Subject: Pair of data gloves for our hand-motion course

Hello,

Our university teaching workshop needs a pair of passive data gloves. The wearer moves both hands, and a computer moves virtual hands to match. We want ten pairs a year. The two gloves should measure bending in different ways, so that students can compare the methods on one person.

Both gloves must read the knuckle and middle joint of each finger, and the two outer joints of the thumb. The right one must also read how far the four fingers spread. They fit an adult hand about 195 mm long and 90 mm wide. Knuckles move from 30° back to 90° bent; middle joints reach 110° on index and middle finger, 120° on the ring and 135° on the little finger. The thumb's two joints reach 75° and 80°. Spread is 45 to 50° in all.

We want steps of 0.5° or finer, errors within 5° after calibration, and no more than 0.04 N m of resistance at any joint. The undersides of the fingers stay free of hard parts. The pair, with its plugs, should weigh at most 400 g and last 100,000 full fists. Use is indoors. Gloves fall off desks (0.8 m), and leads get tugged with about 20 N.

Our interface gives 5 V, at most 0.9 W for the pair, and reads analogue signals of 0 to 5 V with 12 bits. The left side takes two 15-way D plugs, the right a 37-way Micro-D socket to MIL-DTL-83513. The left wrist carries our electromagnetic position receiver: 28.3 x 22.9 x 15.2 mm, with a 4 mm lead. Our forearm frame bolts to the right glove at the wrist with two M2.5 screws, 23.6 mm apart.

The maker is a small instrument firm with milling, turning, grinding, sheet-metal work, welding, printing, moulding and a sewing room. Its suppliers do castings, extrusions, springs, gears, plating and circuit boards.

Regards,
The teaching workshop

# The design

**What the hand asks of the sensors**

1. *Count the axes.* Each glove needs ten bending signals, and the right one four spread signals more. The wearer's joints are the hinges, so there are no motors, reducers or stops. What matters is how little each sensor resists.

2. *Find the hard case.* Anything lying along a finger's back is too short once the finger curls. On the left glove a bar's centre lies 9.25 mm over the knuckle's axis and 8.25 mm over the middle joint's. The little finger at 90° and 135° therefore draws in 9.25 x 1.57 + 8.25 x 2.36 = 34 mm. A sensor along the back must slide or flex to make that up.

**Left glove: a bar that turns angle into a short slide**

3. *Choose the principle.* A linkage with its pins beside each joint finds no room, since neighbouring fingers are only 1.6 mm apart at their roots. A cord from the finger to the wrist would need a stroke of 34 mm or more. Instead, a flexible bar carries a thin cable 0.69 mm off its neutral axis. The cable slides by 0.69 mm per radian of flexion, whatever the curve: 2.2 mm for 180°, and 2.7 mm for the little finger's 225°. That fits in a head 21 mm long.

4. *Build the bar.* It is polyurethane rubber, 2.4 mm square, cast without pressure round a 0.3 mm steel strand that fixes its length. In an R9 bend the strand's 0.06 mm wires see 193,000 x 0.06 / 18 = 640 MPa. A solid 0.3 mm wire would see five times that and yield.

5. *Read the slide.* The cable ends in a turned brass cup, 2.95 mm in a 3 mm reamed bore, carrying a 2 x 4 mm magnet under a linear Hall sensor. A second magnet keeps the cable taut. The heads are printed in resin, because each combines a square socket, a stepped pocket and a bore.

6. *Separate two joints.* A short bar reads the knuckle. A long one reads knuckle plus middle joint, and the interface subtracts. Their heads lie side by side in one brass block, staggered inside and poled opposite ways to limit crosstalk.

7. *Keep the bars in their guides.* Folded 0.3 mm brass tunnels, 2.9 mm inside, hold the bars down and let them slide. Their brass is still bare in the model; a dry PTFE film has yet to be specified. Of the long bars, the thumb's is the tightest: 44.75 mm from its last guide's rear mouth to its tip, less 33.1 mm of draw with the bar taut on the cloth, leaves 11.6 mm in a 10.5 mm guide. A bar that bows away from the cloth draws in more. The little finger's short bar keeps 21.25 - 14.5 = 6.7 mm, so it no longer fills its guide but stays in it.

**Right glove: spring strips, and drums for the spread**

8. *Choose the second principle.* Arched strips with strain gauges on both faces run from screw to screw and flatten as the joint bends, so nothing slides. Each joint that is read has its own strip.

9. *Set the thickness.* The finger dictates the bend, so stress grows with thickness. Hard-rolled 301, 6 x 0.1 mm, is estimated to peak at 1140 MPa against a proof stress of about 1600. At 0.2 mm it would pass 2200 MPa and take a set. Thinner strip creases more easily, since the moment it bears falls with the thickness squared. At 0.1 mm that is 1600 x 6 x 0.01 / 6 = 16 N mm.

10. *Free the strip sideways.* The strip is (6 / 0.1)² = 3600 times stiffer edgewise than flatwise. Clamped to the hand, it would fight every spread. Each finger's large strip therefore starts on an aluminium drum on two 682 ball bearings. The drum turns about half a degree per degree of spread, and two magnets in it pass 1 mm over a Hall sensor. A tilting moment of about 18 N mm on bearings 1.5 mm apart puts 12 N on each.

11. *Hold it all.* A milled aluminium plate carries the four drum supports, the connector box and a bar for the forearm frame. A palm strap stops tugs from peeling it off. Milled saddles carry the strips on the fingers' backs. The strip's peak moment of 11.4 N mm puts about 0.02 MPa in a saddle's glue.

**Wrist, wires and power**

12. *Seat the receiver.* Its tray and lead anchor are printed PETG, which does not disturb its field. A junction board in the tray gathers 30 sensor wires into one 5 mm lead, whose cord is knotted under the tray. A tie grips both leads behind the receiver.

13. *Keep wire off the strips.* Only 0.05 mm jumpers touch them, ending at bonded terminals. From there 0.6 mm wires lie in grooves, with a loop over each joint, and leave each drum in a free hairpin.

14. *Add up the current.* Ten Hall sensors at 7 mA take 70 mA on the left. On the right, ten half bridges, each of two 1000 ohm gauges, take 25 mA and four Hall sensors 28 mA; with the amplifiers that is about 59 mA. 5 V x 0.129 A = 0.65 W. With 350 ohm gauges the half bridges would take 71 mA and the pair 0.88 W, which leaves next to nothing for Hall sensors that draw more than 7 mA.

**Making ten pairs a year**

- Gloves: 63 fabric panels, heat-set over lasts, trimmed along plane seams and sewn.
- Bars: cast in a mould; a stretched mandrel leaves the cable's channel.
- Brass block and guides, stainless clamp plates, aluminium strap stay: laser-cut, and all but the plates folded. A press tool for their outlines doesn't pay at these numbers.
- Strips: punched at each end, curved over a form, stress-relieved.
- Plate, supports, saddles, box and end bar: milled 6061. Drums: turned and milled. Pivots: turned 303 stainless.
- Wrist strap: pressed in neoprene.
- Bought: magnets, Hall sensors, gauges, terminals, bearings, pins, screws, ties, plugs, socket, palm strap.

**Assembly and service**

1. Sew each glove: hand, cuff, then each digit from its root outward.
2. Left: build each sensor on the bench. Seat its tension magnet dry, see that the slider runs free, then lock the magnet with epoxy.
3. Lay the sensors on the glove, set the guides over the bars and the blocks over the heads, then glue and stitch. Fit the tray, receiver and leads.
4. Right: fit supports, drums, box base and end bar to the plate, then fix the plate to the glove and thread the strap.
5. Glue on the saddles and terminals. Screw down the gauged strips and solder their jumpers.
6. Fit the board, lay the wires, and only then close the box. Calibrate both gloves.

A strip is changed at two screws and its terminals, with the box shut. A left sensor means cutting stitches and glue.

**Check against the brief**

- Joints read: met, ten bends on each hand and four spreads on the right. The fingers' end joints and the thumb's base are not read.
- Hand size: the lasts give one size in stretch cloth; near the knuckles the left one leaves 59.5 + 40 - 2 = 97.5 mm inside the cloth for a hand of 90 mm. Stretch cloth should start narrower than the hand, so the lasts must be narrowed; the fit is then to be tried on the given hand.
- Range: by the sums above, left bars stay in their guides at full fist if they lie close to the cloth. That, and whether they always slide home from a tight fist, is to be tested. On the right, the middle finger's large strip settles on the knuckle's cloth in the tightest fist; to be tested. The right middle, ring and little fingers spread fully only once their neighbours have moved aside, and the index finger bends fully only with the thumb out of its way. A thumb in the way stops a bare index finger too, but the limit on spread stays open: the saddles must become narrower or lower, or the workshop must agree to it.
- Steps of 0.5°: one count is 5 V / 4096 = 1.2 mV. The left gives an estimated 6.5 mV a degree, so 0.19°, and twice that for a middle joint, which takes two readings; the right strips about 0.4°. The drums give about 2.7 mT x 31.25 mV/mT x 0.5 = 42 mV per degree of spread, so 0.03°. To be tested.
- Error within 5°: to be tested. A drum turns less per degree of spread with the knuckle bent back, so the interface must correct spread by the knuckle's reading.
- Resistance: estimated below 0.03 N m; to be tested.
- Undersides of the fingers free: met, as guides, saddles and strips all sit on the fingers' backs, with only cloth beneath.
- Mass: estimated 330 g with plugs but without guards over the arches, of 400 g; to be weighed with them on.
- 100,000 fists: the hardest-worked strip is estimated at 200,000; to be tested. The left bars' strand and cable and the drums' hairpin wires have no estimate yet; their life must be worked out before release, and tested too.
- Power: met by calculation, 0.65 W of 0.9 W with Hall sensors that draw 7 mA. If all fourteen drew 8 mA, it would be 5 V x 0.143 A = 0.72 W; with 350 ohm gauges it would then be 0.95 W.
- Plugs, socket, receiver and frame screws: met, with two 15-way D plugs, a 37-way Micro-D socket to MIL-DTL-83513, a seat for the 28.3 x 22.9 x 15.2 mm receiver, and M2.5 screws 2 x 11.8 = 23.6 mm apart.
- 20 N tug: to be tested.
- 0.8 m drop: not met. The arches stand unguarded, and a push of a few newtons can crease one. That is the price of a light strip. Half the pair's 330 g, stopped within 30 mm, lands with 0.165 x 9.81 x 0.8 / 0.03 = 43 N. Before release each arch needs a guard that clears it over the joint's whole range and keeps the pair within 400 g; a right glove with its guards on is then to be dropped, and a left one as well, whose printed heads and receiver are not yet shown to survive. The model below still lacks these guards.
- Receiver: the junction board's copper lies 2.2 mm below it, and brass and steel run nearby. Their effect on its field is to be measured.

design.py (build123d, millimetres) builds the pieces and their assembly, and ends with product, the parts list, where each made piece names the folder of its shop programs. Its other words: bodies: what moves as one, the first standing still; joins: how the copies of a body hold; joints: a tree, each at 0 in the pose drawn; couples: gears, screws, belts and cables; springs: their two ends; cables: drawn only; order: each copy with the way it comes from, and how far; show: about six seconds of the product at work; stands: false if it is held, hung or bolted down; mounted: what a wall, door or bench holds; bends: pressed aside as the other moves; yearly: how many are made in a year; spec: the ratings, loads, sizes and flows of such a product. Part 1 of 3:

FILE: design.py
"""A pair of measuring gloves: bar goniometers on the left hand, gauged spring strips on the right."""

import functools
import math
from collections import namedtuple

from build123d import *


# Each glove has a frame of its own: x across the hand, y toward the fingers, z out of the hand's back.
LEFT = Location((118, 5, 99), (90, -16.5, 3))
RIGHT = Location((-161, 18.8, 119), (116.5, -17.5, -5.5))
GLOVES = {"left": LEFT, "right": RIGHT}
DIGITS = ("index", "middle", "ring", "little", "thumb")
FINGERS = DIGITS[:4]
LINKS = ("first", "second", "tip")
ON_FLOOR = (Align.CENTER, Align.CENTER, Align.MIN)
HANGING = (Align.CENTER, Align.CENTER, Align.MAX)

# ---- The wearer's joints, in degrees from the straight finger
SPREAD = {"index": (-20, 25), "middle": (-22, 23), "ring": (-25, 20), "little": (-30, 20), "thumb": (-20, 30)}
KNUCKLE = (-30, 90)
MIDDLE_JOINT = {"index": 110, "middle": 110, "ring": 120, "little": 135}
END_JOINT = 80
THUMB_BASE = (0, 50)
THUMB_KNUCKLE = 75
AXIS_RISE = (3, 4, 4)  # each joint's centre lies this much nearer the finger's back than its middle

# ---- Cloth
CLOTH, TRIM = 1.0, 0.8  # the stretch cloth, and the mesh, suede and padding that are sewn on over it
BED, BED_BLEND = 0.1, 7  # a glued fitting sinks this far into the cloth, and draws it flat this far round
FINGER_TOP = 11  # from a finger's centre line to its back
CREASE = 10  # the cloth rounds each joint over this length, to each side
CREASE_SEAM = 7  # the seam between two sleeves crosses their joint this far above the centre line
TIP_DOME, TIP_TAPER = 13, 0.5
FINGER_FULLNESS, HAND_FULLNESS = (2.5, 2.3), {"left": 2.6, "right": 2.9}  # of a section; 2 is an ellipse
# A finger has four panels: one side, back, other side, palm. Degrees of the points across each; how far up the sides the seams lie, and their depth over its width:
PANEL_STEPS, SEAM_ANGLE, SEAM_DEPTH = (0, 8, 24, 45, 66, 82, 90), {"left": 49, "right": 34}, {"left": 0.029, "right": 0}
SEAM_FLANKS = (1, 0.25, 0, 0, 0, 0.25)  # each point's share of that depth
# links: from joint to joint to the tip; bends: at each joint; width: at the root and under the dome; belly: under the centre line; sway, lift: of the tip
Digit = namedtuple("Digit", "links bends width belly sway lift", defaults=(None,) * 4)
LEFT_CLOTH = {
    "index": Digit((47, 31, 30), (0, 0, 0), (27, 24.5), 12, -1, 0),
    "middle": Digit((50, 33, 31), (0, 0, 0), (28, 26), 12, 0.5, 0),
    "ring": Digit((47, 32, 28), (0, 0, 0), (25, 22), 12, 2, 0),
    "little": Digit((38, 26, 24), (0, 0, 0), (22, 20), 11, 4, 0),
    "thumb": Digit((50, 33, 37), (0, 0, 0)),
}
RIGHT_CLOTH = {
    "index": Digit((42, 29, 30), (6, 52, 1), (28, 24), 11, 3.5, 1.5),
    "middle": Digit((46, 32, 32), (6, 57, 0), (27, 25), 11, -1, 1.5),
    "ring": Digit((44, 32, 31), (19, 54, 0), (26, 23), 11, 0, 2),
    "little": Digit((36, 25, 23), (31, 38, 1), (24, 20), 10, -0.5, 0),
    "thumb": Digit((45, 33, 32), (10, 25, 15)),
}
# A thumb grows out of the wrist and swells into the ball of the hand: along it, half width, back, belly, sway, lift
THUMBS = {"left": [(-36, 5, 5, 6, 0, 0), (-20, 11.5, 9, 15, 0, 0), (0, 15, 11, 20, 0, 0), (23, 16, 11, 22, 0, 0), (33, 16, 14, 22, 0, 0), (46, 15.5, 14, 19.5, 1, 0),
                   (62, 14, 11, 17, 2, 0), (80, 13.5, 11, 17.5, 1.5, 0), (96, 12, 10, 10.5, 0, 1), (107, 9, 6.5, 7, 0, 5)],
          "right": [(-22, 5, 4, 5, 0, 0), (-10, 11, 8.5, 12, 0, 0), (4, 14.5, 11, 17, 0, 0), (22, 15.5, 11, 17, 0, 0), (45, 13.5, 11, 11, 0, 0), (78, 12, 11, 9, 0, 0),
                    (97, 11.5, 11, 8.5, 0, 0)]}
# Sections of each hand from the wrist on: y, left, right, palm, back, rise across
HANDS = {"left": [(-40, -33, 29, -62, -14, 0), (-30, -34, 29.5, -58, -9.5, -0.03), (-13, -35, 30, -50, -3, -0.1), (7, -36.5, 31, -41, 2, -0.12), (22, -40, 34, -36, 4.5, -0.03),
                  (38, -46, 37, -32, 6.5, 0.04), (62, -52, 40, -27, 8, 0.055), (80, -57, 40, -22, 9, 0.065), (92, -59.5, 40, -18.5, 10.2, 0.07),
                  (108, -62, 40, -16, 10.5, 0.07)],
         "right": [(-70, -32, 37, -56, -7, 0), (-52, -32, 37, -55, -5, 0), (-32, -33, 37, -53, -4, 0), (-10, -38.5, 43, -50, -2.9, 0), (14, -41.5, 47, -44, -2.9, 0),
                   (36, -44.5, 49, -37, -2.9, 0), (48, -45.5, 53, -33, -2.2, 0), (60, -46, 57, -29, -1.5, 0), (74, -47, 60, -27, -2, 0)]}
# A glove's seams lie square to one frame. wrist, knuckles: y of the hand panel's ends; thumb: the roll of its seam about y, and the seam's x;
# webs: x and y of the bottom of each U between two fingers, in the order of x; gap: between the fingers there
Pattern = namedtuple("Pattern", "frame wrist knuckles thumb fingers webs gap")
PATTERNS = {"left": Pattern(Rot(0, 0, 9) * Rot(0, -12, 0), -10, 91, (48, 47.5), FINGERS[::-1], ((-23.5, 103.5), (2, 108), (30, 108)), 1.6),
            "right": Pattern(Rot(0, 0, -8) * Rot(0, 8, 0) * Rot(-28, 0, 0), -28, 50, (-26, -47.5), FINGERS, ((-29, 74), (1.5, 74), (29.5, 65.5)), 3.6)}
WEB_R, WEB_BULGE = 5.5, 2  # a web's U, and how far its middle stands forward
THUMB_WEB, THUMB_WEB_SAG = ((6.5, 3), (4, 0.3)), 1.5  # from the fold round a thumb's root: along the cloth and under it, and along it to the web's middle
ALLOWANCE, WEB_ALLOWANCE = 4, 2.5  # how far a last runs on past a seam
MESH_RISE = (22, 38)  # degrees at which the mesh's edge climbs out of a web, and on to the leaning little finger
MESH_LAPS = {("middle", 1): 0.5, ("ring", -1): 1.5, ("little", -1): 0.5, ("little", 1): 0.8}  # where it reaches further on to the back
SUEDE_REAR, SUEDE_FRONTS = 37, {"index": 60, "middle": 58, "ring": 55.5, "little": 52.5}  # over the right knuckles, in the seams' frame
SUEDE_LOW, SUEDE_SIDE = 8, 39
Cuff = namedtuple("Cuff", "frame length ribs")
CUFFS = {"left": Cuff(Pos(-3, -18, -30) * Rot(24, 0, 0), 21, 64), "right": Cuff(Pos(2.5, -54, -30) * Rot(-10, 0, 0), 24, 0)}
CUFF_RIB = 0.4
PADDING, PADDING_L = Pos(0, 23, -14) * Rot(0, 0, 10), 21  # a band across the left hand
THUMB_CAP = 101  # where it begins along the left thumb
CUFF_TAB, HEEL_PATCH = ((24, 2, -16), (60, 18, 13)), ((30, -12, -34), (70, 8, -12))  # on the right glove's outer edge: in the cuff's frame, and in the hand's
GUSSET = (8, 17, CLOTH)  # backs the seam at the root of a digit
THUMB_GUSSETS = {"left": Pos(0, -5.5, -0.4) * Rot(3.5, 0, 0), "right": Location()}  # from the seam; the left one lies behind the sensors' swing
STRAP = Pos(-3, -18, -30) * Rot(30, 0, 0)
STRAP_INSIDE = [(-26, 18.4), (-16, 25), (-4, 29.5), (8, 30.6), (21, 26), (30.5, 16), (34.8, 3), (33.5, -9)]
STRAP_THICK, STRAP_BINDING, STRAP_FIELD = 3, 3.5, 0.6  # the strap's field lies this far below its binding

# ---- Bar goniometer: y along the bar from the head's front face
BAR = 2.4
# A 1 x 19 steel strand on the neutral axis keeps the bar's length; the R9 of a tight fist bends its 0.06 wires to 640 MPa
STIFFENER_D = 0.3
# The sensing cable, 7 x 7 stainless with a dry PTFE film, slides in a cast channel; kept taut, it lies on the inside of each bend
CORE_D, CORE_CHANNEL, CORE_OFFSET = 0.32, 0.4, 0.65
# A sleeve crimped on the cable bears on the floor of a pocket under the tip, where epoxy pots it to the stiffener
ANCHOR_D, ANCHOR_BORE, ANCHOR_L, ANCHOR_POCKET_W, ANCHOR_POCKET_TOP, ANCHOR_DEEP = 0.8, 0.35, 1, 1, 0.25, 1.2
BAR_LENGTHS = {"long": 126, "medium": 107, "short": 67, "little": 48}
HEAD_W, HEAD_H, HEAD_L, HEAD_SHOULDER = 5, 8, 21, 2
HEAD_PITCH = HEAD_W + 0.1
SOCKET_W, SOCKET_H, SOCKET_Z, SOCKET_DEEP = 2.7, 2.7, 0.1, 4  # the bar lies on its floor
BAR_REAR = 0.1 - SOCKET_DEEP
STEP_Z = 1.55  # the Hall sensor's step
MAGNET_D, MAGNET_L = 2, 4
# The ferrule is a turned cup that runs in the reamed bore, so that the magnet's own +-0.1 lies in the glue
SLIDE_BORE, CORE_WAY = 3, 0.8
RUN_OUT_D, RUN_OUT_L = 3.2, 1.5  # the reamer ends in this relief
FERRULE_D, FERRULE_POCKET, FERRULE_BORE, FERRULE_EDGE = SLIDE_BORE - 0.05, MAGNET_D + 0.15, 0.4, 0.15
FERRULE_FRONT, FERRULE_NOSE_D, FERRULE_NOSE = 1, 2, 0.6  # ahead of the magnet; the nose alone meets the bore's floor
# The tension magnet is a cube, whose corners seat on the shoulder between the bore and a square pocket
TENSION_CUBE, TENSION_POCKET, TENSION_LEAD_IN = 3, 3.2, 0.15
# The sleeve is crimped level with the tip while the ferrule is drawn against the bore's floor, and then sinks into its pocket.
# That sets the travel left for bending backward, of which 30 degrees take 0.3.
MAGNET_FORE = ANCHOR_DEEP
# The field runs from -23 to +33 mT, at 6.5 to 7.9 mV a degree from 0 to 180 degrees. The tension magnet pulls with 0.07 to 0.47 N.
# The two heads of a block are staggered inside and poled opposite ways, so that each reads 2 degrees of the other at most.
# Front faces of the Hall sensor, the moving magnet and the tension magnet, for the long bar (-1) and the short one (1)
Stagger = namedtuple("Stagger", "hall magnet tension")
STAGGERS = {-1: Stagger(-8.5, -6.9, -15.2), 1: Stagger(-12, -11, -17.7)}
MAGNET_RATE = math.radians(CORE_OFFSET + (CORE_CHANNEL - CORE_D) / 2)  # mm a degree; bending backward gives 12% less, and has its own slope
HALL_W, HALL_L, HALL_H, HALL_PITCH = 4, 3, 1.5, 1.27  # flat TO-92
HALL_BARE, HALL_REACH, HALL_SLEEVE = 1.5, 16, 1.15

# ---- Brass fittings, folded from one sheet
BRASS, BRASS_R, STITCH_D, FLANGE_R = 0.3, 0.3, 1, 1.2
BLOCK_W, BLOCK_H, BLOCK_L, BLOCK_SPAN, BLOCK_FRONT = 2 * HEAD_W + 0.5, HEAD_H, 17.5, 19.5, -1.5
BLOCK_STITCHES = [(x, y) for x in (-8, 8) for y in (-3.5, -10.25, -17)]
BLOCK_WINDOW = (2.5, 1.6, -4.5)  # width, length, y
BLOCK_SLOT = (1, 3, -16.5, 4)  # length, height, y, z
TONGUE_W, TONGUE_DROP = 2, 4
TUNNEL_W, TUNNEL_H, BAR_RIDE = 2.9, 2.9, 1.35
TWIN_PITCH, TWIN_SPAN, TWIN_L = 7.2, 18, 10.5
SINGLE_SPAN, SINGLE_L = 11.5, 10.5
TWIN_STITCHES = [(x, y) for x in (-7.4, 0, 7.4) for y in (-3, 3)]
SINGLE_STITCHES = [(x, y) for x in (-4.1, 4.1) for y in (-3, 3)]
GUIDE_PAD, BLOCK_PAD, PAD_R = (16, 12, 4), (18, 17, 1.5), 1  # foam under the thumb's fittings

# at: between the heads' front faces; heading: toward the little finger; knuckle, twin, single: along the bars
Rig = namedtuple("Rig", "at heading roll knuckle twin single long short")
RIGS = {
    "index": Rig((31, 82, 10), 1, 18, 15, 43.5, 84, "long", "short"),
    "middle": Rig((4.5, 76.5, 12.5), 8.5, 4, 19, 46, 85, "long", "short"),
    "ring": Rig((-24, 74.5, 11), 10.5, -14, 15, 44, 82, "long", "short"),
    "little": Rig((-49, 72.5, 4), 13, -33, 10, 32, 61.5, "medium", "little"),
    "thumb": Rig((49, 53, -23), -20, 82, -24, 46.5, 67.5, "medium", "short"),
}

# ---- Left wrist: position tracker, its base, the junction board and the leads
WRIST = Pos(2.5, 10.5, 0.5) * Rot(7, 0, 0) * Rot(0, 20, 0) * Rot(0, 0, 8)
TRACKER_W, TRACKER_L, TRACKER_H, TRACKER_BODY, TRACKER_EAR = 28.3, 22.9, 15.2, 15, 6
TRACKER_EAR_R, TRACKER_RIDGE, TRACKER_RIDGE_R, TRACKER_EDGE = 6, 7, 4, 1.2
TRACKER_HOLES, TRACKER_HOLE_D = 20.3, 3.4
SEAT_W, SEAT_H, SEAT_FRONT, SEAT_REAR, SEAT_TAIL_W, SEAT_TAIL_H = 19.2, 6, 10.5, -18.5, 28, 2.4
SEAT_FLOOR, SEAT_LEDGE = 2, 3
JUNCTION_W, JUNCTION_L, JUNCTION_T, JUNCTION_R = 16.4, 18, 0.8, 1
TIE_W, TIE_T, TIE_HEAD, TIE_STUB = 2.5, 1, (4, 4.5, 3.5), 1.5
LEAD_TIE_Y, LEAD_TIE_SPAN, LEAD_TIE_SHOULDERS = -15, 14, [(3.9, 6.7), (-3.2, 10.7)]
TRACKER_LEAD_D, GLOVE_LEAD_D = 4, 5
TRACKER_LEAD_Z, GLOVE_LEAD_Z = SEAT_H + TRACKER_LEAD_D / 2, SEAT_TAIL_H + GLOVE_LEAD_D / 2
SADDLE_DEEP = 0.5  # the tracker's lead runs straight from its exit along a grooved saddle, where the tie grips it
LEAD_RIB_W, LEAD_RIB_H, LEAD_RIB_PITCH = 0.9, 0.5, 4.4  # two ribs bite into the jacket of the glove's lead
CORD_D, CORD_Y, CORD_HOLE, CORD_KNOT = 0.8, -10, 1.2, 3.6  # the glove lead's strain cord is knotted under the tray
LEAD_X = (TRACKER_LEAD_D + GLOVE_LEAD_D) / 4
PLUG_AT = [Pos(65, 45) * Rot(0, 0, 80), Pos(180, 45) * Rot(0, 0, -80)]

# ---- Strips and their mounts: y along the finger from the clamp screw
STRIP_W, STRIP_TAIL, STRIP_FOOT, STRIP_KNEE_R, STRIP_HOLE = 6, 2.2, 4.2, 2, 2.2
STRIP_T, STRIP_GRADE = 0.1, "EN 10151 1.4310 +C1900"  # hard-rolled 301, stress-relieved after forming
# These strips are formed flatter than they sit, by this share of each bend, so that they lie unstressed near the middle of their joints' ranges
SPRUNG_STRIPS, SPRUNG_SHARE = (("index", "large"), ("middle", "large"), ("little", "small"), ("thumb", "small")), 0.2
CLAMP_W, CLAMP_L, CLAMP_T, CLAMP_R = 6.5, 2 * STRIP_TAIL, 0.38, 0.8  # the strip bends from this plate's tumbled edge, clear of its hole
# A gauge's 1.5 mm grid lies at its rear end, where the joint's whole range swings it by +-1600 microstrain at most, and its tabs ahead, where the strip bends least
GAUGE_W, GAUGE_L, GAUGE_T = 4, 6, 0.03
GAUGE_TAB_Y, GAUGE_TAB_PITCH = GAUGE_L - 0.8, 1.4
TERMINAL_W, TERMINAL_L, TERMINAL_T, TERMINAL_DOT_Y = 2.6, 3.6, 0.1, 1
DOT_D, DOT_H = 1, 0.4  # of solder
STRIP_SCREW_L = 3
# front, cheek_rear, rear: along the finger; cheek: beside the clamp; waist: over the walls; block: behind them, under the two eyes
Mount = namedtuple("Mount", "front cheek_w cheek_h cheek_rear waist wall_h block_w block_l block_h eyes_w rear cheek_grooves")
FIRST_MOUNT = Mount(4, 16, 6.5, -3, 9, 5, 13, 4.5, 5, 9, -15, 3)
SECOND_MOUNT = Mount(3.5, 10, 5.8, -4.5, 10, 5.8, 13, 4, 4.8, 8.6, -15, 0)
MOUNT_FLOOR, MOUNT_SEAT, MOUNT_EYE_H, MOUNT_EYE_Z, MOUNT_EYE_D, CHANNEL_W, MOUNT_CORNER = 1.5, 3, 9.5, 7.3, 2, 6.8, 1.3
GROOVE_W, GROOVE_DEEP, GROOVE_PITCH, GROOVE_LOW = 0.7, 0.7, 1.3, 2.6  # each takes one wire, glued in
GROOVES = [GROOVE_LOW + k * GROOVE_PITCH for k in range(3)]
# drum: its axis on the plate; roll: how far the strip's seat, the finger and its arches lean outward; knuckle: y and z from that seat;
# first, second: each clamp screw along its phalanx; large, small: each strip's rise from its rear foot, fall to its front foot, and crown radius;
# gauge: from the rear knee to the gauges, on the large strip and the small one.
# Each large strip is a step, with a long low leg and a steep drop, which goes on turning its drum when the knuckle bends back.
# All strips clear the cloth in a fist but the middle finger's large one, which settles on it near the end with length to spare.
Chain = namedtuple("Chain", "drum heading roll knuckle first second large small gauge")
CHAINS = {
    "index": Chain((-28.5, 32), 7.5, 0, (26, -24.5), 35.5, 21.5, (23, 82, 14), (21, 46, 7), (15, 12)),
    "middle": Chain((-4.5, 29.5), -3.5, 0, (29, -22.5), 40.5, 25, (20, 73, 16), (7, 45, 8), (16, 13)),
    "ring": Chain((18, 26.5), -12, 12, (27.5, -22), 34.5, 21.5, (15, 68, 16), (15, 39, 8), (15.5, 12)),
    "little": Chain((42.5, 21), -27.5, 24, (21.5, -23.5), 27, 18.5, (10, 50, 14), (32, 58, 7), (12.5, 12)),
    "thumb": Chain(None, None, None, None, 21, 16, (26, 50, 11), (55, 70, 7), (7, 9)),
}
RIGHT_THUMB = Pos(-28, -14, -35) * Rot(0, 0, 42) * Rot(-36, 0, 0) * Rot(0, -95, 0)
THUMB_ANCHOR = 17  # the rear clamp screw, along the thumb's metacarpal

# ---- Spread units: about the drum's axis, z from the plate
SUPPORT_W, SUPPORT_FRONT, SUPPORT_REAR, SUPPORT_FLOOR, SUPPORT_H = 17, 4, -13.5, 5.5, 16.5
SUPPORT_WALL, SUPPORT_THROAT, SUPPORT_NECK = 1.7, 10, (-4.5, -7.5)
SUPPORT_NOTCH_Y, SUPPORT_NOTCH_D = -10, 4  # each wall ends in an ear behind this notch
SUPPORT_TOE, SUPPORT_RELIEF = 2.2, 2.3  # ahead of its toe the fork stands clear over the plate's rail
SUPPORT_WAY_Z, SUPPORT_WAY_H = 4.9, 3  # a channel for the wires along each wall
COMB = [7.4 + k * GROOVE_PITCH for k in range(7)]  # heights of the grooves over one of them
DOWEL_AT, DOWEL_L, DOWEL_DEEP, SUPPORT_HOLE = (-5.5, -6.5), 6, 3.5, 2.1
HALL_GROOVE_W, HALL_GROOVE_DEEP, HALL_GROOVE_R, HALL_Y = 4.3, 2, 1.7, -3.2  # 1 mm under the magnets, which give 2.7 mT for a degree of the drum
DRUM_D, DRUM_H, DRUM_PAD, DRUM_PAD_W, DRUM_PAD_REAR, DRUM_SCREW, DRUM_TAP = 13, 4, 1.6, 7, 2.4, 4.3, 3.2
DRUM_HOLE, DRUM_TERMINAL_AT, DRUM_CHEEK = 4.1, (1.4, -4.1), 4.5
DRUM_MAGNET_D, DRUM_MAGNET_L, DRUM_POCKET, DRUM_MAGNET_R, DRUM_MAGNET_TURN, DRUM_LEAD_IN = 2, 1, 2.1, 4.6, 22, 0.3
# Two ball bearings 682 (ISO 15) carry each drum: bore, outside, width, and over the inner ring
BEARING_BORE, BEARING_D, BEARING_W, BEARING_RING = 2, 5, 1.5, 2.9
BEARING_SEAT, LAND_D, LAND_H = BEARING_D - 0.01, 2.8, 0.5  # the inner rings are clamped between the support's land and the pivot's shoulder
PIVOT_D, PIVOT_HEAD_D, PIVOT_HEAD, PIVOT_L, PIVOT_THREAD, PIVOT_KEY, PIVOT_SOCKET = 1.99, 4.5, 0.9, 11.8, 4, 1.5, 1
DRUM_Z = SUPPORT_FLOOR + LAND_H
DRUM_TOP = DRUM_Z + DRUM_H + DRUM_PAD
PIVOT_Z, PIVOT_NECK = DRUM_Z + 2 * BEARING_W, DRUM_H - 2 * BEARING_W + 0.1
DRUM_RATES = {"index": 0.52, "middle": 0.5, "ring": 0.52, "little": 0.53}

# ---- Knuckle plate: its front rail and strap eyes lie along a slanted line
PLATE_T, RAIL_H, RAIL_W, RAIL_V, RAIL_SLANT = 3, 2, 3, 36, -10
RAIL = Rot(0, 0, RAIL_SLANT)
PLATE_ENDS, PLATE_SIDES, PLATE_REAR_V = (-55, 57.5), (-48.5, 48), 1
EYE_DEEP, EYE_GAP, EYE_EAR, EYE_PIN_L, EYE_PIN_IN, EYE_PIN_Z = 6, 15.5, 2.25, 20, 2, -0.5
PIN_D, PIN_HOLE = 2, 1.98  # m6 pins, pressed into reamed holes
PLATE_TAIL_W, PLATE_TAIL_Y = 45, -38
PLATE_SPARE, PLATE_SPARE_D, RAIL_HOLE_D = (42, -2.5), 3, 1.2  # a spare hole at the rear corner, and a small one over each pin
PALM_STRAP_W, PALM_STRAP_T, PALM_STRAP_Z = 15, 1.2, -46
STAY_T, STAY_W, STAY_R, STAY_DROP, STAY_REACH, STAY_END_R = 1.21, 12, 3, 38, 30, 3

# ---- Connector box: y from its front face, z from the plate
BOX_W, BOX_L, BOX_H, BOX_WALL, BOX_ROOF, BOX_R, BOX_GAP = 42, 29, 20, 1.5, 2.4, 1, 0.3
BOX_BASE_H, BOX_FLOOR, BOX_INNER_R = 5, 1.5, 2.5
BOX_POSTS = [(-16.5, -24.5), (0, -19.5), (16.5, -24.5)]
BOX_SCREWS = [(-11, -17), (11, -17)]
BOX_LEDGE, BOX_LUG_W, BOX_BOSS_D = (4.5, 4.75), 4, 3.6  # all that the board lies on: under the outer posts, the jack posts and the middle post
BOX_PINHOLES, BOX_PINHOLE_D = [(-11.5, -3), (11.5, -3)], 1
BOX_SIDE_HOLE, BOX_SIDE_SLOT = (-5, 13.5, 2.5), (-23.5, 11, 1.6, 9)  # y, z, size
WIRE_WAY_W, WIRE_WAY_H = 26, 3
WIRE_PAD = (WIRE_WAY_W - 0.5, 2.5, BOX_WALL)  # under the cover's front wall, squeezed by 18% on two layers of wires
BOARD_W, BOARD_L, BOARD_T, BOARD_R = 38, 25, 1.6, 2.5
STANDOFF_AF, STANDOFF_L = 3, 11
# MIL-DTL-83513/04 Micro-D socket, 37 ways: length, width and height of its flange, shell and rear body
PLUG_FLANGE, PLUG_SHELL, PLUG_BODY = (37.72, 7.82, 2.36), (27.94, 6.35, 4.95), (27.94, 6.86, 3.6)
PLUG_Y, PLUG_JACKS, PLUG_PITCH, PLUG_ROW, PLUG_BORE = -12.5, 32.13, 1.27, 0.55, 2.3
PLUG_WALL, PLUG_CORNER, PLUG_TAIL_D, PLUG_TAIL_HOLE = 0.8, 1.8, 0.4, 0.6
PLUG_SLOT = (36.5, 6.8)  # backs the shell against a pull to the side
JACK_AF, JACK_H, JACK_D, JACK_PITCH, JACK_STUD = 3.18, 4.8, 2.18, 0.454, 15.9  # No. 2-56 UNC; the posts clamp flange, spacers and board to the base
SPACER_L = 7.94
JACKS = [(side * PLUG_JACKS / 2, PLUG_Y) for side in (-1, 1)]
END_BAR, END_BAR_Y = (45, 8, 22), -33.5
END_BAR_FIXINGS, END_BAR_BORE, END_BAR_STUDS, END_BAR_TAP = 17.8, (4.3, 4.8), 11.8, 6


# ======== Frames

def rig_frame(digit):
    rig = RIGS[digit]
    return Pos(*rig.at) * Rot(0, 0, rig.heading) * Rot(0, rig.roll, 0)


def splay(digit):
    """The two bars part from the heads' pitch to that of the twin guide."""
    return math.degrees(math.atan((TWIN_PITCH - HEAD_PITCH) / 2 / (RIGS[digit].twin + SOCKET_DEEP / 2)))


def head_frame(digit, side):
    """side: -1 for the long bar, 1 for the short one."""
    return rig_frame(digit) * Pos(side * HEAD_PITCH / 2, 0, 0)


def bar_frame(digit, side):
    return head_frame(digit, side) * Pos(0, -SOCKET_DEEP / 2, 0) * Rot(0, 0, -side * splay(digit)) * Pos(0, SOCKET_DEEP / 2, 0)


def block_frame(digit):
    return rig_frame(digit) * Pos(0, 0, -HEAD_H / 2)


def twin_frame(digit):
    return rig_frame(digit) * Pos(0, RIGS[digit].twin, -BAR_RIDE)


def single_frame(digit):
    return bar_frame(digit, -1) * Pos(0, RIGS[digit].single, -BAR_RIDE)


def drum_frame(finger):
    return Pos(*CHAINS[finger].drum, 0) * Rot(0, 0, CHAINS[finger].heading)


def seat_frame(finger):
    """Over a drum's axis, in the face that its strip is clamped on."""
    return drum_frame(finger) * Pos(0, 0, DRUM_TOP) * Rot(0, CHAINS[finger].roll, 0)


def cloth_of(hand, digit):
    return (LEFT_CLOTH if hand == "left" else RIGHT_CLOTH)[digit]


def root_frame(hand, digit):
    """At the digit's first joint, in line with the hand."""
    if hand == "left":
        pad = GUIDE_PAD[2] if digit == "thumb" else 0
        return rig_frame(digit) * Pos(0, RIGS[digit].knuckle, BED - BAR_RIDE - pad - FINGER_TOP)
    return RIGHT_THUMB if digit == "thumb" else seat_frame(digit) * Pos(0, *CHAINS[digit].knuckle)


@functools.cache
def link_frame(hand, digit, k):
    """At the start of link k (0 to 2), y along it."""
    cloth, frame = cloth_of(hand, digit), root_frame(hand, digit)
    for before, bend in list(zip((0, *cloth.links), cloth.bends))[:k + 1]:
        frame = frame * Pos(0, before, 0) * Rot(-bend, 0, 0)
    return frame


def crease_frame(hand, digit, k):
    """The plane that halves joint k."""
    return link_frame(hand, digit, k) * Rot(cloth_of(hand, digit).bends[k] / 2, 0, 0)


def axis_frame(hand, digit, k):
    return crease_frame(hand, digit, k) * Pos(0, 0, AXIS_RISE[k])


def mount_frame(digit, which):
    """which: 0 the first mount, 1 the second, -1 the thumb's anchor."""
    along = (CHAINS[digit].first, CHAINS[digit].second, THUMB_ANCHOR)[which]
    k = which + (digit == "thumb")
    return link_frame("right", digit, k) * Pos(0, along, FINGER_TOP - BED)


def strip_feet(digit, size):
    """The frames at a strip's two screws, in the middle of its thickness."""
    first = mount_frame(digit, 0) * Pos(0, 0, MOUNT_SEAT + STRIP_T / 2)
    if size == "small":
        return first * Pos(0, 0, STRIP_T), mount_frame(digit, 1) * Pos(0, 0, MOUNT_SEAT + STRIP_T / 2)
    if digit == "thumb":
        return mount_frame(digit, -1) * Pos(0, 0, MOUNT_SEAT + STRIP_T / 2), first
    return seat_frame(digit) * Pos(0, DRUM_SCREW, CLAMP_T + STRIP_T / 2), first


def gauge_frame(digit, size):
    """On the straight rear leg of a strip, where its gauges begin."""
    return strip_feet(digit, size)[0] * Pos(0, STRIP_FOOT, 0) * Rot(getattr(CHAINS[digit], size)[0], 0, 0) * Pos(0, CHAINS[digit].gauge[size == "small"], 0)


def spot(frame, x=0, y=0, z=0):
    return (frame * Pos(x, y, z)).position


def way(frame, x=0, y=0, z=0):
    return spot(frame, x, y, z) - frame.position


# ======== The gloves

def between(rows, at):
    """The row at a place between the given ones, on curves that never overshoot them."""
    rates = [[(v - u) / (b[0] - a[0]) for u, v in zip(a, b)] for a, b in zip(rows, rows[1:])]
    slopes = [rates[0], *([2 * p * q / (p + q) if p * q > 0 else 0 for p, q in zip(a, b)] for a, b in zip(rates, rates[1:])), rates[-1]]
    k = min(max(sum(row[0] <= at for row in rows) - 1, 0), len(rows) - 2)
    h = rows[k + 1][0] - rows[k][0]
    t = (at - rows[k][0]) / h
    return [(1 + 2 * t) * (1 - t) ** 2 * a + t * (1 - t) ** 2 * h * p + t * t * (3 - 2 * t) * b + t * t * (t - 1) * h * q
            for a, b, p, q in zip(rows[k], rows[k + 1], slopes[k], slopes[k + 1])]


def oval(angle, half, depth, fullness):
    """x and z of a point of a section."""
    c, s = math.cos(math.radians(angle)), math.sin(math.radians(angle))
    r = (abs(c) ** fullness + abs(s) ** fullness) ** (-1 / fullness)
    return half * r * c, depth * r * s


def mean(points):
    return sum(points, Vector()) / len(points)


def fair(a, leaving, b, arriving, t):
    """A point of the smooth curve from a to b."""
    reach = (b - a).length * t * (1 - t)
    return a + (b - a) * (t * t * (3 - 2 * t)) + (leaving.normalized() * (1 - t) - arriving.normalized() * t) * reach


@functools.cache
def beds(hand, digit=None):
    """The flats under the fittings on a hand or a digit: plane, width, length."""
    if digit:
        return [(Plane(mount_frame(digit, 0) * Pos(0, FIRST_MOUNT.rear + 4, 0)), 4, 8)] * (hand == "right")
    blocks = [(Plane(block_frame(f) * Pos(0, -HEAD_L / 2, 0)), BLOCK_SPAN, HEAD_L) for f in FINGERS]
    return [*blocks, (Plane(WRIST * Pos(0, (SEAT_FRONT + SEAT_REAR) / 2, 0)), SEAT_TAIL_W, SEAT_FRONT - SEAT_REAR)] * (hand == "left")


def pressed(point, flats):
    for plane, wide, long in flats:
        at = plane.to_local_coords(point)
        away = math.hypot(*(max(abs(v) - size / 2, 0) for v, size in zip(at, (wide, long, 2 * BED_BLEND)))) / BED_BLEND
        if away < 1:
            point = point + plane.z_dir * (BED - at.Z) * (1 - away * away * (3 - 2 * away))
    return point


def hand_section(hand, y):
    """Centre, half width, half depth and rise across of the hand at y."""
    _, left, right, palm, back, rise = between(HANDS[hand], min(max(y, HANDS[hand][0][0]), HANDS[hand][-1][0]))
    return Vector((left + right) / 2, y, (palm + back) / 2), (right - left) / 2, (back - palm) / 2, rise


def on_hand(hand, start, toward):
    """Where a line from inside the hand meets its cloth."""
    point, step = start, toward.normalized() * 32
    for _ in range(13):
        centre, half, depth, rise = hand_section(hand, point.Y)
        x, _, z = point - centre
        inside = abs(x / half) ** HAND_FULLNESS[hand] + abs((z - rise * x) / depth) ** HAND_FULLNESS[hand] < 1
        point, step = point + step * (1 if inside else -1), step / 2
    return pressed(point, beds(hand))


def on_back(hand, x, y, above):
    """A point over the back of the hand."""
    centre, half, depth, rise = hand_section(hand, y)
    across, fullness = min(abs(x - centre.X) / half, 0.97), HAND_FULLNESS[hand]
    return pressed(Vector(x, y, centre.Z + depth * (1 - across ** fullness) ** (1 / fullness) + rise * (x - centre.X)), beds(hand)) + Vector(0, 0, above)


def hand_sections(hand):
    sections = []
    for y in range(HANDS[hand][0][0], HANDS[hand][-1][0] + 1, 4):
        centre, half, depth, rise = hand_section(hand, y)
        outline = [oval(angle, half, depth, HAND_FULLNESS[hand]) for angle in range(-90, 270, 6 if beds(hand) else 10)]
        sections.append([pressed(centre + Vector(x, 0, z + rise * x), beds(hand)) for x, z in outline])
    return sections


def cuff_sections(hand):
    frame, length, ribs = CUFFS[hand]
    count = 2 * ribs or 36
    spokes = [way(frame, math.sin(k * math.tau / count), 0, -math.cos(k * math.tau / count)) for k in range(count)]
    centres = [spot(frame, y=(length + 2 * ALLOWANCE) * k / 6 - ALLOWANCE) for k in range(7)]
    return [[on_hand(hand, centre, spoke) + spoke * CUFF_RIB * (k % 2 if ribs else 0) for k, spoke in enumerate(spokes)] for centre in centres]


def station(hand, digit, s):
    """The frame on a digit's centre line, s from its first joint, rounded over each joint."""
    cloth = cloth_of(hand, digit)
    starts = (0, cloth.links[0], sum(cloth.links[:2]))
    for k, start in enumerate(starts):
        if abs(s - start) < CREASE:
            t, bend = (s - start + CREASE) / (2 * CREASE), math.radians(cloth.bends[k])
            back = (1 - t) ** 2 * CREASE
            turn = math.degrees(math.atan2((1 - t) * math.sin(bend), (1 - t) * math.cos(bend) + t))
            return link_frame(hand, digit, k) * Pos(0, t * t * CREASE - back * math.cos(bend), -back * math.sin(bend)) * Rot(turn, 0, 0)
    k = sum(start < s for start in starts) - 1
    return root_frame(hand, digit) * Pos(0, s, 0) if k < 0 else link_frame(hand, digit, k) * Pos(0, s - starts[k], 0)


def digit_rows(hand, digit):
    """Along a digit to its dome: half width, back, belly, sway, lift."""
    if digit == "thumb":
        return THUMBS[hand]
    links, _, (root, tip), belly, sway, lift = cloth_of(hand, digit)
    return [(0, root / 2, FINGER_TOP, belly, 0, 0), (links[0], (2 * root + tip) / 6, FINGER_TOP, belly - 0.5, 0, 0),
            (links[0] + links[1] - 6, (root + 2 * tip) / 6, FINGER_TOP, belly - 1, sway / 2.5, 0),
            (sum(links) - TIP_DOME, tip / 2, FINGER_TOP - TIP_TAPER, belly - 2, sway, lift)]


def cloth_point(hand, digit, s, n, dome=0):
    """Point n of a digit's section at s, or so many degrees up its dome. Neighbours press each other's sides flat."""
    pattern, (_, half, back, belly, sway, lift) = PATTERNS[hand], between(digit_rows(hand, digit), s)
    seams, shrink = Plane(pattern.frame), math.cos(math.radians(dome))
    twist = math.degrees(math.asin(way(root_frame(hand, digit), z=1).dot(seams.x_dir))) if hand == "left" and digit != "thumb" else 0
    angle = 90 * (n // 6) - 45 + PANEL_STEPS[n % 6]
    angle += (SEAM_ANGLE[hand] - 45) * math.sin(math.radians(2 * angle)) + twist
    under = angle % 360 > 180
    x, z = oval(angle, half * shrink, (belly if under else back) * shrink, 2 + (FINGER_FULLNESS[under] - 2) * shrink)
    point = spot(station(hand, digit, s + TIP_DOME * math.sin(math.radians(dome))), x + sway, 0, z + lift)
    for side in (-1, 1):
        if web := web_of(hand, digit, side):
            point -= seams.x_dir * side * max(side * (point.dot(seams.x_dir) - web[0]) + pattern.gap / 2, 0)
    return point


SIDES = {1: range(6, -1, -1), -1: range(12, 19)}  # the points of a section's side panels, from the back down


def web_of(hand, digit, side):
    """x and y of the web on one side of a finger, and the finger beyond it."""
    fingers = PATTERNS[hand].fingers
    k = fingers.index(digit) + side if digit in fingers else -1
    return (*PATTERNS[hand].webs[k - (side > 0)], fingers[k]) if 0 <= k < len(fingers) else None


@functools.cache
def free_from(hand, finger, side):
    """How far along a finger one side has come out of its web."""
    web, ahead, first = web_of(hand, finger, side) or web_of(hand, finger, -side), way(PATTERNS[hand].frame, y=1), link_frame(hand, finger, 0)
    x, z = oval(90 - 45 * side, cloth_of(hand, finger).width[0] / 2, FINGER_TOP, FINGER_FULLNESS[0])
    return (web[1] + WEB_R - spot(first, x, 0, z).dot(ahead)) / way(first, y=1).dot(ahead) if web_of(hand, finger, side) else free_from(hand, finger, -side)


def side_points(hand, finger, side):
    return [cloth_point(hand, finger, free_from(hand, finger, side), n) for n in SIDES[side]]


@functools.cache
def crotch(hand, finger, side):
    """The line down the middle of a web."""
    (x, _, other), seams = web_of(hand, finger, side), Plane(PATTERNS[hand].frame)
    own, beyond = side_points(hand, finger, side), side_points(hand, other, -side)
    ahead = mean([way(link_frame(hand, f, 0), y=1) for f in (finger, other)])
    line = [(a + b) / 2 - ahead * (WEB_R - WEB_BULGE * math.sin(math.radians(2 * step))) for a, b, step in zip(own, beyond, PANEL_STEPS)]
    return [p + seams.x_dir * (x - p.dot(seams.x_dir)) for p in line]

@functools.cache
def root_section(hand, finger, y):
    """A finger's share of the hand's section, at y in the seams' frame."""
    frame = PATTERNS[hand].frame
    x, _, z = Plane(frame).to_local_coords(spot(root_frame(hand, finger), z=-4) + Vector(0, y - PATTERNS[hand].knuckles, 0))
    centre, corners, points = spot(frame, x, y, z), [], []
    for side, up in ((1, -1), (1, 1), (-1, 1), (-1, -1)):
        web = web_of(hand, finger, side)
        corners.append(on_hand(hand, spot(frame, web[0] + side * WEB_ALLOWANCE, y, z), way(frame, z=up)) if web else on_hand(hand, centre, way(frame, side, 0, up)))
    for a, b, side in zip(corners, corners[1:] + corners[:1], (1, 0, -1, 0)):
        chord = [a + (b - a) * step / 90 for step in PANEL_STEPS[:-1]]
        if side and web_of(hand, finger, side):
            points += [p + way(frame, x=side * ALLOWANCE * math.sqrt(math.sin(math.radians(2 * step)))) for p, step in zip(chord, PANEL_STEPS)]
        else:
            points += [on_hand(hand, centre, p - centre) for p in chord]
    return points


ROOT_SECTIONS, WEB_SECTIONS = {"left": 3, "right": 5}, 7  # the right fingers' lasts reach back under the suede


def round_web(root, low, across, free):
    """From the hand to the bottom of a web, and round half of its U."""
    out, past = across * (free - low).dot(across), low + across * WEB_ALLOWANCE
    quarter = [low + out * math.sin(turn) + (free - low - out) * (1 - math.cos(turn)) for turn in map(math.radians, (0, 35, 65))]
    return [*(root + (past - root) * share for share in (0.45, 0.85)), (low + past) / 2, *quarter]


def web_sections(hand, finger, behind, root, free, beyond):
    """From the hand to the free finger: its sides come round their webs, and their seams draw the back and the palm along."""
    def run(n, shares):
        return [fair(root[n], root[n] - behind[n], free[n], beyond[n] - free[n], t) for t in shares]

    even, ahead = [k / WEB_SECTIONS for k in range(1, WEB_SECTIONS)], way(PATTERNS[hand].frame, y=1)
    lines, paces = [run(n, even) for n in range(24)], [even] * 24
    for side in (side for side in SIDES if web_of(hand, finger, side)):
        for n, low in zip(SIDES[side], crotch(hand, finger, side)):
            lines[n] = round_web(root[n], low, way(PATTERNS[hand].frame, x=side), free[n])
            paces[n] = [(p - root[n]).dot(ahead) / (free[n] - root[n]).dot(ahead) for p in lines[n]]
    for a, b in ((6, 12), (18, 0)):
        drawn = [[p - q for p, q in zip(lines[seam], run(seam, paces[seam]))] for seam in (a, b)]
        for n, step in enumerate(PANEL_STEPS[1:-1], a + 1):
            u = step / 90
            shares = [t + (at_a - t) * (1 - u) ** 4 + (at_b - t) * u ** 4 for t, at_a, at_b in zip(even, paces[a], paces[b])]
            lines[n] = [p + by_a * (1 - u) ** 2 + by_b * u ** 2 for p, by_a, by_b in zip(run(n, shares), *drawn)]
    return [list(section) for section in zip(*lines)]


@functools.cache
def digit_sections(hand, digit):
    rows = digit_rows(hand, digit)
    ends = [rows[0][0] if digit == "thumb" else free_from(hand, digit, side) for side in (1, 1, -1, -1, 1)]
    starts, dome = [a + (b - a) * step / 90 for a, b in zip(ends, ends[1:]) for step in PANEL_STEPS[:-1]], rows[-1][0]
    steps = round((dome - min(starts)) / 4.5)
    sections = [[cloth_point(hand, digit, s + (dome - s) * k / steps, n) for n, s in enumerate(starts)] for k in range(steps)]
    sections += [[cloth_point(hand, digit, dome, n, turn) for n in range(24)] for turn in (0, 18, 36, 53, 69, 84)]
    if digit != "thumb":
        roots = [root_section(hand, digit, PATTERNS[hand].knuckles - k * ALLOWANCE) for k in reversed(range(ROOT_SECTIONS[hand]))]
        sections = roots + web_sections(hand, digit, *roots[-2:], *sections[:2]) + sections
    return sections[:ROOT_SECTIONS[hand]] + [[pressed(p, beds(hand, digit)) for p in section] for section in sections[ROOT_SECTIONS[hand]:]]


def grown(sections, out, grooves=None):
    """The sections so much further out. grooves: the depth of each one's four seams."""
    moved = []
    for k, section in enumerate(sections):
        count, points = len(section), []
        for n, p in enumerate(section):
            along = mean([(b[n] - a[n]).normalized() for a, b in zip(sections[max(k - 1, 0):], sections[max(k, 1):k + 2])])
            around = (section[(n + 1) % count] - p).normalized() + (p - section[n - 1]).normalized()
            points.append(p + along.cross(around).normalized() * (out - (grooves[k] * SEAM_FLANKS[n % 6] if grooves else 0)))
        moved.append(points)
    return moved


def flat_ended(sections):
    def flat(points):
        ahead = (points[len(points) // 4] - points[-len(points) // 4]).cross(points[0] - points[len(points) // 2]).normalized()
        return [p + ahead * (mean(points) - p).dot(ahead) for p in points]

    return [flat(sections[0]), *sections[1:-1], flat(sections[-1])]


def ring_through(points):
    return Wire([Edge.make_spline(points, periodic=True, parameters=list(range(len(points) + 1)))])


@functools.cache
def thumb_web_sections(hand):
    """Rings round the fold between hand and thumb, which the cloth bridges: from inside the one to inside the other."""
    (body,), panels = (last(hand, part, 0).faces().filter_by(GeomType.BSPLINE) for part in ("hand", "thumb"))
    fold, spans = {edge: face for face in panels for edge in (face & body or Compound()).edges()}, []
    for p in Wire(list(fold)).positions([k / 36 for k in range(36)]):
        a, b = body.normal_at(p), fold[ShapeList(fold).sort_by_distance(p)[0]].normal_at(p)
        on_body, on_thumb = ((other - own * own.dot(other)).normalized() for own, other in ((a, b), (b, a)))
        spans.append([*(p + on_body * along - a * under for along, under in THUMB_WEB), p + (on_body + on_thumb) * THUMB_WEB_SAG,
                      *(p + on_thumb * along - b * under for along, under in THUMB_WEB[::-1])])
    turning = (spans[-1][3] - spans[-1][1]).cross(spans[0][2] - spans[-1][2]).dot(a + b)
    return list(zip(*(spans if turning > 0 else spans[::-1])))


def thumb_web(hand, out):
    rings = list(map(ring_through, grown(thumb_web_sections(hand), out)))
    ends = [mean(thumb_web_sections(hand)[k]) for k in (0, -1)]
    cones = [Shell.make_loft([rings[k], Vertex(2 * ends[k] - mean(ends))]) for k in (0, -1)]
    return Solid(Shell([face for skin in (Shell.make_loft(rings), *cones) for face in skin.faces()]))


@functools.cache
def last(hand, part, out):
    """The last of a digit, the cuff, the hand, or the ball (hand and thumb in one), so far out from the outside of the glove's cloth."""
    if part == "ball":
        return last(hand, "hand", out) + last(hand, "thumb", out) + thumb_web(hand, out)
    if part not in DIGITS:
        return Solid.make_loft(list(map(ring_through, flat_ended(grown((cuff_sections if part == "cuff" else hand_sections)(hand), out)))))
    count = len(digit_sections(hand, part))
    plain = count - 10 if part == "thumb" else ROOT_SECTIONS[hand]
    deep = SEAM_DEPTH[hand] * 2 * digit_rows(hand, part)[-2 if part == "thumb" else 0][1]
    sections = grown(digit_sections(hand, part), out, [deep * max(min((k - plain - 1) / 3, (count - 1 - k) / 7, 1), 0) for k in range(count)])
    lines = [Wire([Edge.make_spline(list(points), parameters=list(range(count)))]) for points in zip(*flat_ended(sections))]
    skin = Shell([Shell.make_loft((lines + lines)[n:n + 7]).face() for n in range(0, len(lines), 6)])
    rims = Wire.combine(skin.edges().sort_by(SortBy.LENGTH)[:8])
    return Solid(Shell([*skin.faces(), *map(Face, rims)]))


# A panel is what lies between two layers over a last, from a low corner to a high one in its frame.
Panel = namedtuple("Panel", "hand part layers frame low high")
SHELL, OVERLAY, FAR = (-CLOTH, 0), (0, TRIM), 250


def panel(hand, part, layers, frame, x=(-FAR, FAR), y=(-FAR, FAR), z=(-FAR, FAR)):
    return Panel(hand, part, layers, frame, *zip(*map(sorted, (x, y, z))))


def between_webs(hand, finger):
    return [(web_of(hand, finger, side) or [side * FAR])[0] for side in (-1, 1)]


def hand_panel(hand):
    pattern = PATTERNS[hand]
    roll, seam = pattern.thumb
    return panel(hand, "ball", SHELL, pattern.frame * Rot(0, roll, 0), (seam, -math.copysign(FAR, seam)), (pattern.wrist, pattern.knuckles))


def sleeve_panel(hand, digit, k):
    pattern = PATTERNS[hand]
    creases = [spot(crease_frame(hand, digit, joint), z=CREASE_SEAM).dot(way(pattern.frame, y=1)) for joint in (1, 2)]
    if digit != "thumb":
        return panel(hand, digit, SHELL, pattern.frame, between_webs(hand, digit), [pattern.knuckles, *creases, FAR][k:k + 2])
    roll, seam = pattern.thumb
    across = (seam, math.copysign(FAR, seam)) if k < 2 else (-FAR, FAR)
    return panel(hand, "ball" if k < 2 else digit, SHELL, pattern.frame * Rot(0, roll, 0), across, [-FAR, *creases, FAR][k:k + 2])


def mesh_panel(finger, side, k):
    """One side of a right finger between its seams; the first comes round the web to meet its neighbour."""
    links, first, web = RIGHT_CLOTH[finger].links, link_frame("right", finger, 0), web_of("right", finger, side)
    root, tip = side_points("right", finger, side), [cloth_point("right", finger, sum(links) - TIP_DOME, n, 30) for n in SIDES[side]]
    out = (tip[0] + tip[-1] - root[0] - root[-1]).cross(root[0] + tip[0] - root[-1] - tip[-1]).normalized()
    rise = MESH_RISE[(finger, side) == ("little", -1)]
    plane = Plane(root[0] - out * side * MESH_LAPS.get((finger, side), 0), out, out.cross(way(first * Rot(rise, 0, 0), y=1)))
    start = crotch("right", finger, side) if web else [root_section("right", finger, PATTERNS["right"].knuckles - ALLOWANCE)[n] for n in SIDES[side]]
    centres = [station("right", finger, s).position for s in (links[0] - 3, links[0] + links[1])]
    top, bottom, bend, end, widest = map(plane.to_local_coords, (mean(start[1:3]), start[-1], *centres, root[3]))
    reach = side * (max(side * top.X, side * widest.X + 2 * TRIM) if web and not k else FAR)
    spans = (((bottom.Y, bend.Y), (-FAR, top.Z)), ((bend.Y, FAR), (end.Z, FAR)), ((bend.Y, FAR), (-FAR, end.Z)))
    return panel("right", finger, OVERLAY, plane.location, (0, reach), *spans[k])


def sleeve_name(hand, digit, k):
    """k: the link; -1 is the hand."""
    return f"{hand.title()} glove" if k < 0 else f"{hand.title()} {digit} {LINKS[k]}"


def mesh_name(finger, side, k):
    return f"{finger.title()} {LINKS[k]} {'outer' if side > 0 else 'inner'} mesh"


MESHES = [(finger, side, k) for finger in FINGERS for side in (-1, 1) for k in range(3) if (finger, side) != ("index", -1)]
# The panels are stretched and heat-set over lasts, and trimmed along straight seams
PANELS = {sleeve_name(hand, None, -1): hand_panel(hand) for hand in GLOVES}
PANELS |= {sleeve_name(hand, digit, k): sleeve_panel(hand, digit, k) for hand in GLOVES for digit in DIGITS for k in range(3)}
PANELS |= {mesh_name(*mesh): mesh_panel(*mesh) for mesh in MESHES}
PANELS |= {f"Right {f} knuckle": panel("right", f, OVERLAY, PATTERNS["right"].frame, [min(x, SUEDE_SIDE) for x in between_webs("right", f)],
                                       (SUEDE_REAR, SUEDE_FRONTS[f]), (SUEDE_LOW, FAR)) for f in FINGERS}
PANELS |= {f"{hand.title()} cuff": panel(hand, "cuff", (0, CLOTH), cuff.frame, y=(0, cuff.length)) for hand, cuff in CUFFS.items()}
PANELS |= {"Hand padding": panel("left", "hand", OVERLAY, PADDING, y=(0, PADDING_L), z=(0, FAR)),
           "Thumb cap": panel("left", "thumb", OVERLAY, station("left", "thumb", THUMB_CAP), y=(0, FAR)),
           "Cuff tab": Panel("right", "cuff", (CLOTH, 2 * CLOTH), CUFFS["right"].frame, *CUFF_TAB),
           "Heel patch": Panel("right", "hand", OVERLAY, Location(), *HEEL_PATCH)}


def make_panel(name):
    hand, part, layers, frame, low, high = PANELS[name]
    inside, outside = (frame.inverse() * last(hand, part, out) for out in layers)
    with BuildPart() as cloth:
        with Locations(low):
            Box(*(b - a for a, b in zip(low, high)), align=Align.MIN)
        add(outside, mode=Mode.INTERSECT)
        add(inside, mode=Mode.SUBTRACT)
    return cloth.part


def gusset_frame(hand, digit):
    """Inside the cloth, where the seam at a digit's root crosses its back."""
    first, seams = link_frame(hand, digit, 0), PANELS[sleeve_name(hand, digit, 0)].frame
    if digit == "thumb":
        inside, across = first * Pos(0, 0, FINGER_TOP - CLOTH), way(seams, x=1)
        return inside * Pos(0, (PATTERNS[hand].thumb[1] - inside.position.dot(across)) / way(first, y=1).dot(across), 0) * THUMB_GUSSETS[hand]
    left, right, rear, front = (on_hand(hand, spot(first, x, y), way(first, z=1)) for x, y in ((-3, 0), (3, 0), (0, -3), (0, 3)))
    up = (right - left).cross(front - rear).normalized()
    return Plane((left + right) / 2 - up * CLOTH, right - left, up).location


def make_wrist_strap():
    """Sewn on at the thumb's side, it bridges both leads and closes on the cuff by hook and loop."""
    with BuildLine():
        inner = Spline(STRAP_INSIDE)
    with BuildSketch() as plan:
        with BuildLine():
            FilletPolyline((-24, 1), (45, 1), (45, 37), (10, 22.5), (-24, 21), radius=(5, 4, 4, 60, 5), close=True)
        make_face()

    def arch(low, high, margin):
        with BuildPart() as cloth:
            with BuildSketch(Plane.XZ):
                with BuildLine():
                    places = [k / 16 * (1 - margin / inner.length) for k in range(17)]
                    faces = [Spline([inner @ t + (inner % t).rotate(Axis.Z, 90) * out for t in places]) for out in (low, high)]
                    for end in (0, 1):
                        Line(faces[0] @ end, faces[1] @ end)
                make_face()
            extrude(amount=-40)
            extrude(offset(plan.sketch, -margin, mode=Mode.PRIVATE) if margin else plan.sketch, amount=40, both=True, mode=Mode.INTERSECT)
        return cloth.part

    whole, field = arch(0, STRAP_THICK, 0), arch(STRAP_THICK - STRAP_FIELD, STRAP_THICK + 1, STRAP_BINDING)
    with BuildPart() as strap:
        add(whole)
        fillet([edge for face in strap.faces().sort_by(SortBy.AREA)[-2:] for edge in face.edges()], 1.2)  # its bound edge
        add(field, mode=Mode.SUBTRACT)
    return strap.part


# ======== Bar goniometers

def make_bar(kind):
    """Polyurethane, cast round the stiffener on its neutral axis, with the sensing cable's channel below it and the anchor's pocket at the tip."""
    with BuildPart() as bar:
        with BuildSketch(Plane.XZ.offset(-BAR_REAR)):
            Rectangle(BAR, BAR)
            Circle(STIFFENER_D / 2, mode=Mode.SUBTRACT)
            with Locations((0, -CORE_OFFSET)):
                Circle(CORE_CHANNEL / 2, mode=Mode.SUBTRACT)
        extrude(amount=BAR_REAR - BAR_LENGTHS[kind])
        with Locations((0, BAR_LENGTHS[kind], ANCHOR_POCKET_TOP)):
            Box(ANCHOR_POCKET_W, ANCHOR_DEEP, BAR, align=(Align.CENTER, Align.MAX, Align.MAX), mode=Mode.SUBTRACT)
    return bar.part


def bore_floor(side):
    return STAGGERS[side].magnet + FERRULE_FRONT + MAGNET_FORE


def make_sensor_head(side):
    """side: -1 for a long bar, 1 for a short one. The Hall sensor and both magnets each have a shoulder to stop on."""
    top, stagger = HEAD_H / 2, STAGGERS[side]
    rear = Plane((0, -HEAD_L, -CORE_OFFSET), (1, 0, 0), (0, -1, 0))
    with BuildPart() as head:
        with BuildSketch(Plane.YZ):
            Polygon((-HEAD_L, -top), (-HEAD_SHOULDER, -top), (0, HEAD_SHOULDER - top), (0, top - HEAD_SHOULDER), (-HEAD_SHOULDER, top),
                    (stagger.hall, top), (stagger.hall, STEP_Z), (-HEAD_L, STEP_Z), align=None)
        extrude(amount=HEAD_W / 2, both=True)
        chamfer(head.edges().filter_by(Axis.Y).group_by(Axis.Z)[-1], 0.3)
        with BuildSketch(Plane.XZ):
            with Locations((0, SOCKET_Z)):
                Rectangle(SOCKET_W, SOCKET_H)
        extrude(amount=SOCKET_DEEP, mode=Mode.SUBTRACT)
        with BuildSketch(rear):
            Rectangle(TENSION_POCKET, TENSION_POCKET)
        extrude(amount=-HEAD_L - stagger.tension, mode=Mode.SUBTRACT)
        chamfer(head.faces().sort_by(Axis.Y)[0].inner_wires()[0].edges(), TENSION_LEAD_IN)
        with Locations(rear):
            Hole(SLIDE_BORE / 2, HEAD_L + bore_floor(side))
            Hole(CORE_WAY / 2, HEAD_L - SOCKET_DEEP)
        with BuildSketch(rear.offset(-HEAD_L - bore_floor(side))):
            Circle(RUN_OUT_D / 2)
        extrude(amount=RUN_OUT_L, mode=Mode.SUBTRACT)
    return head.part


def make_ferrule():
    """From its nose: the cable is soldered in the small hole, and the magnet glued in the cup."""
    nose, body, length = FERRULE_NOSE_D / 2, FERRULE_D / 2, FERRULE_FRONT + MAGNET_L
    with BuildPart() as ferrule:
        with BuildSketch(Plane.XZ):
            Polygon((0, 0), (nose, 0), (nose, FERRULE_NOSE), (body - FERRULE_EDGE, FERRULE_NOSE), (body, FERRULE_NOSE + FERRULE_EDGE),
                    (body, length - FERRULE_EDGE), (body - FERRULE_EDGE, length), (0, length), align=None)
        revolve(axis=Axis.Z)
        with Locations((0, 0, length)):
            Hole(FERRULE_POCKET / 2, MAGNET_L)
            Hole(FERRULE_BORE / 2)
    return ferrule.part


def make_tension_magnet():
    with BuildPart() as magnet:
        Box(TENSION_CUBE, TENSION_CUBE, TENSION_CUBE, align=ON_FLOOR)
        chamfer(magnet.edges(), 0.15)
    return magnet.part


def make_magnet(d, length):
    with BuildPart() as magnet:
        Cylinder(d / 2, length, align=ON_FLOOR)
        chamfer(magnet.edges().filter_by(GeomType.CIRCLE), 0.15)
    return magnet.part


def make_hall_sensor():
    """Flat TO-92, its three leads in heat-shrink sleeves."""
    with BuildPart() as sensor:
        Box(HALL_W, HALL_L, HALL_H, align=(Align.CENTER, Align.MAX, Align.MIN))
        chamfer(sensor.edges().filter_by(Axis.Y).group_by(Axis.Z)[-1], 0.6)
        with BuildSketch(Plane.XZ.offset(HALL_L)):
            with Locations((0, HALL_H / 2)), GridLocations(HALL_PITCH, 1, 3, 1):
                Rectangle(0.4, 0.4)
        extrude(amount=HALL_BARE)
        with BuildSketch(Plane.XZ.offset(HALL_L + HALL_BARE)):
            with Locations((0, HALL_H / 2)), GridLocations(HALL_PITCH, 1, 3, 1):
                Circle(HALL_SLEEVE / 2)
        extrude(amount=HALL_REACH - HALL_L - HALL_BARE)
    return sensor.part


def band(corners, radii, thick):
    """The section of a sheet folded along a centre line, with the given radius at each corner."""
    points = [Vector(p) for p in corners]
    runs = [(b - a).normalized() for a, b in zip(points, points[1:])]
    lefts = [Vector(-r.Y, r.X) for r in runs]
    mitres = [lefts[0], *((a + b) / (1 + a.dot(b)) for a, b in zip(lefts, lefts[1:])), lefts[-1]]
    radii = radii if isinstance(radii, tuple) else [radii] * (len(points) - 2)
    with BuildLine(mode=Mode.PRIVATE) as outline:
        sides = []
        for away in (thick / 2, -thick / 2):
            sides.append([p + m * away for p, m in zip(points, mitres)])
            FilletPolyline(sides[-1], radius=[r - away * math.copysign(1, a.cross(b).Z) for r, a, b in zip(radii, runs, runs[1:])])
        Line(sides[0][0], sides[1][0])
        Line(sides[0][-1], sides[1][-1])
    return Face(Wire(outline.edges()))


def hat_corners(span, tunnels, width, height):
    """The centre line of a sheet folded into tunnels of the given inside size."""
    low, high, half = BRASS / 2, height + BRASS / 2, (width + BRASS) / 2
    return [(-span / 2, low), *(p for x in tunnels for p in ((x - half, low), (x - half, high), (x + half, high), (x + half, low))), (span / 2, low)]


BLOCK_FOLDS = hat_corners(BLOCK_SPAN, [0], BLOCK_W, BLOCK_H)
TWIN_FOLDS = hat_corners(TWIN_SPAN, [-TWIN_PITCH / 2, TWIN_PITCH / 2], TUNNEL_W, TUNNEL_H)
SINGLE_FOLDS = hat_corners(SINGLE_SPAN, [0], TUNNEL_W, TUNNEL_H)


def make_guide(folds, length, stitches):
    with BuildPart() as guide:
        with BuildSketch(Plane.XZ):
            add(band(folds, BRASS_R + BRASS / 2, BRASS))
        extrude(amount=length / 2, both=True)
        upright = guide.edges().filter_by(Axis.Z).group_by(Axis.X)
        fillet(upright[0] + upright[-1], FLANGE_R)
        with Locations(stitches):
            Hole(STITCH_D / 2)
    return guide.part


def make_twin_guide():
    return make_guide(TWIN_FOLDS, TWIN_L, TWIN_STITCHES)


def make_single_guide():
    return make_guide(SINGLE_FOLDS, SINGLE_L, SINGLE_STITCHES)
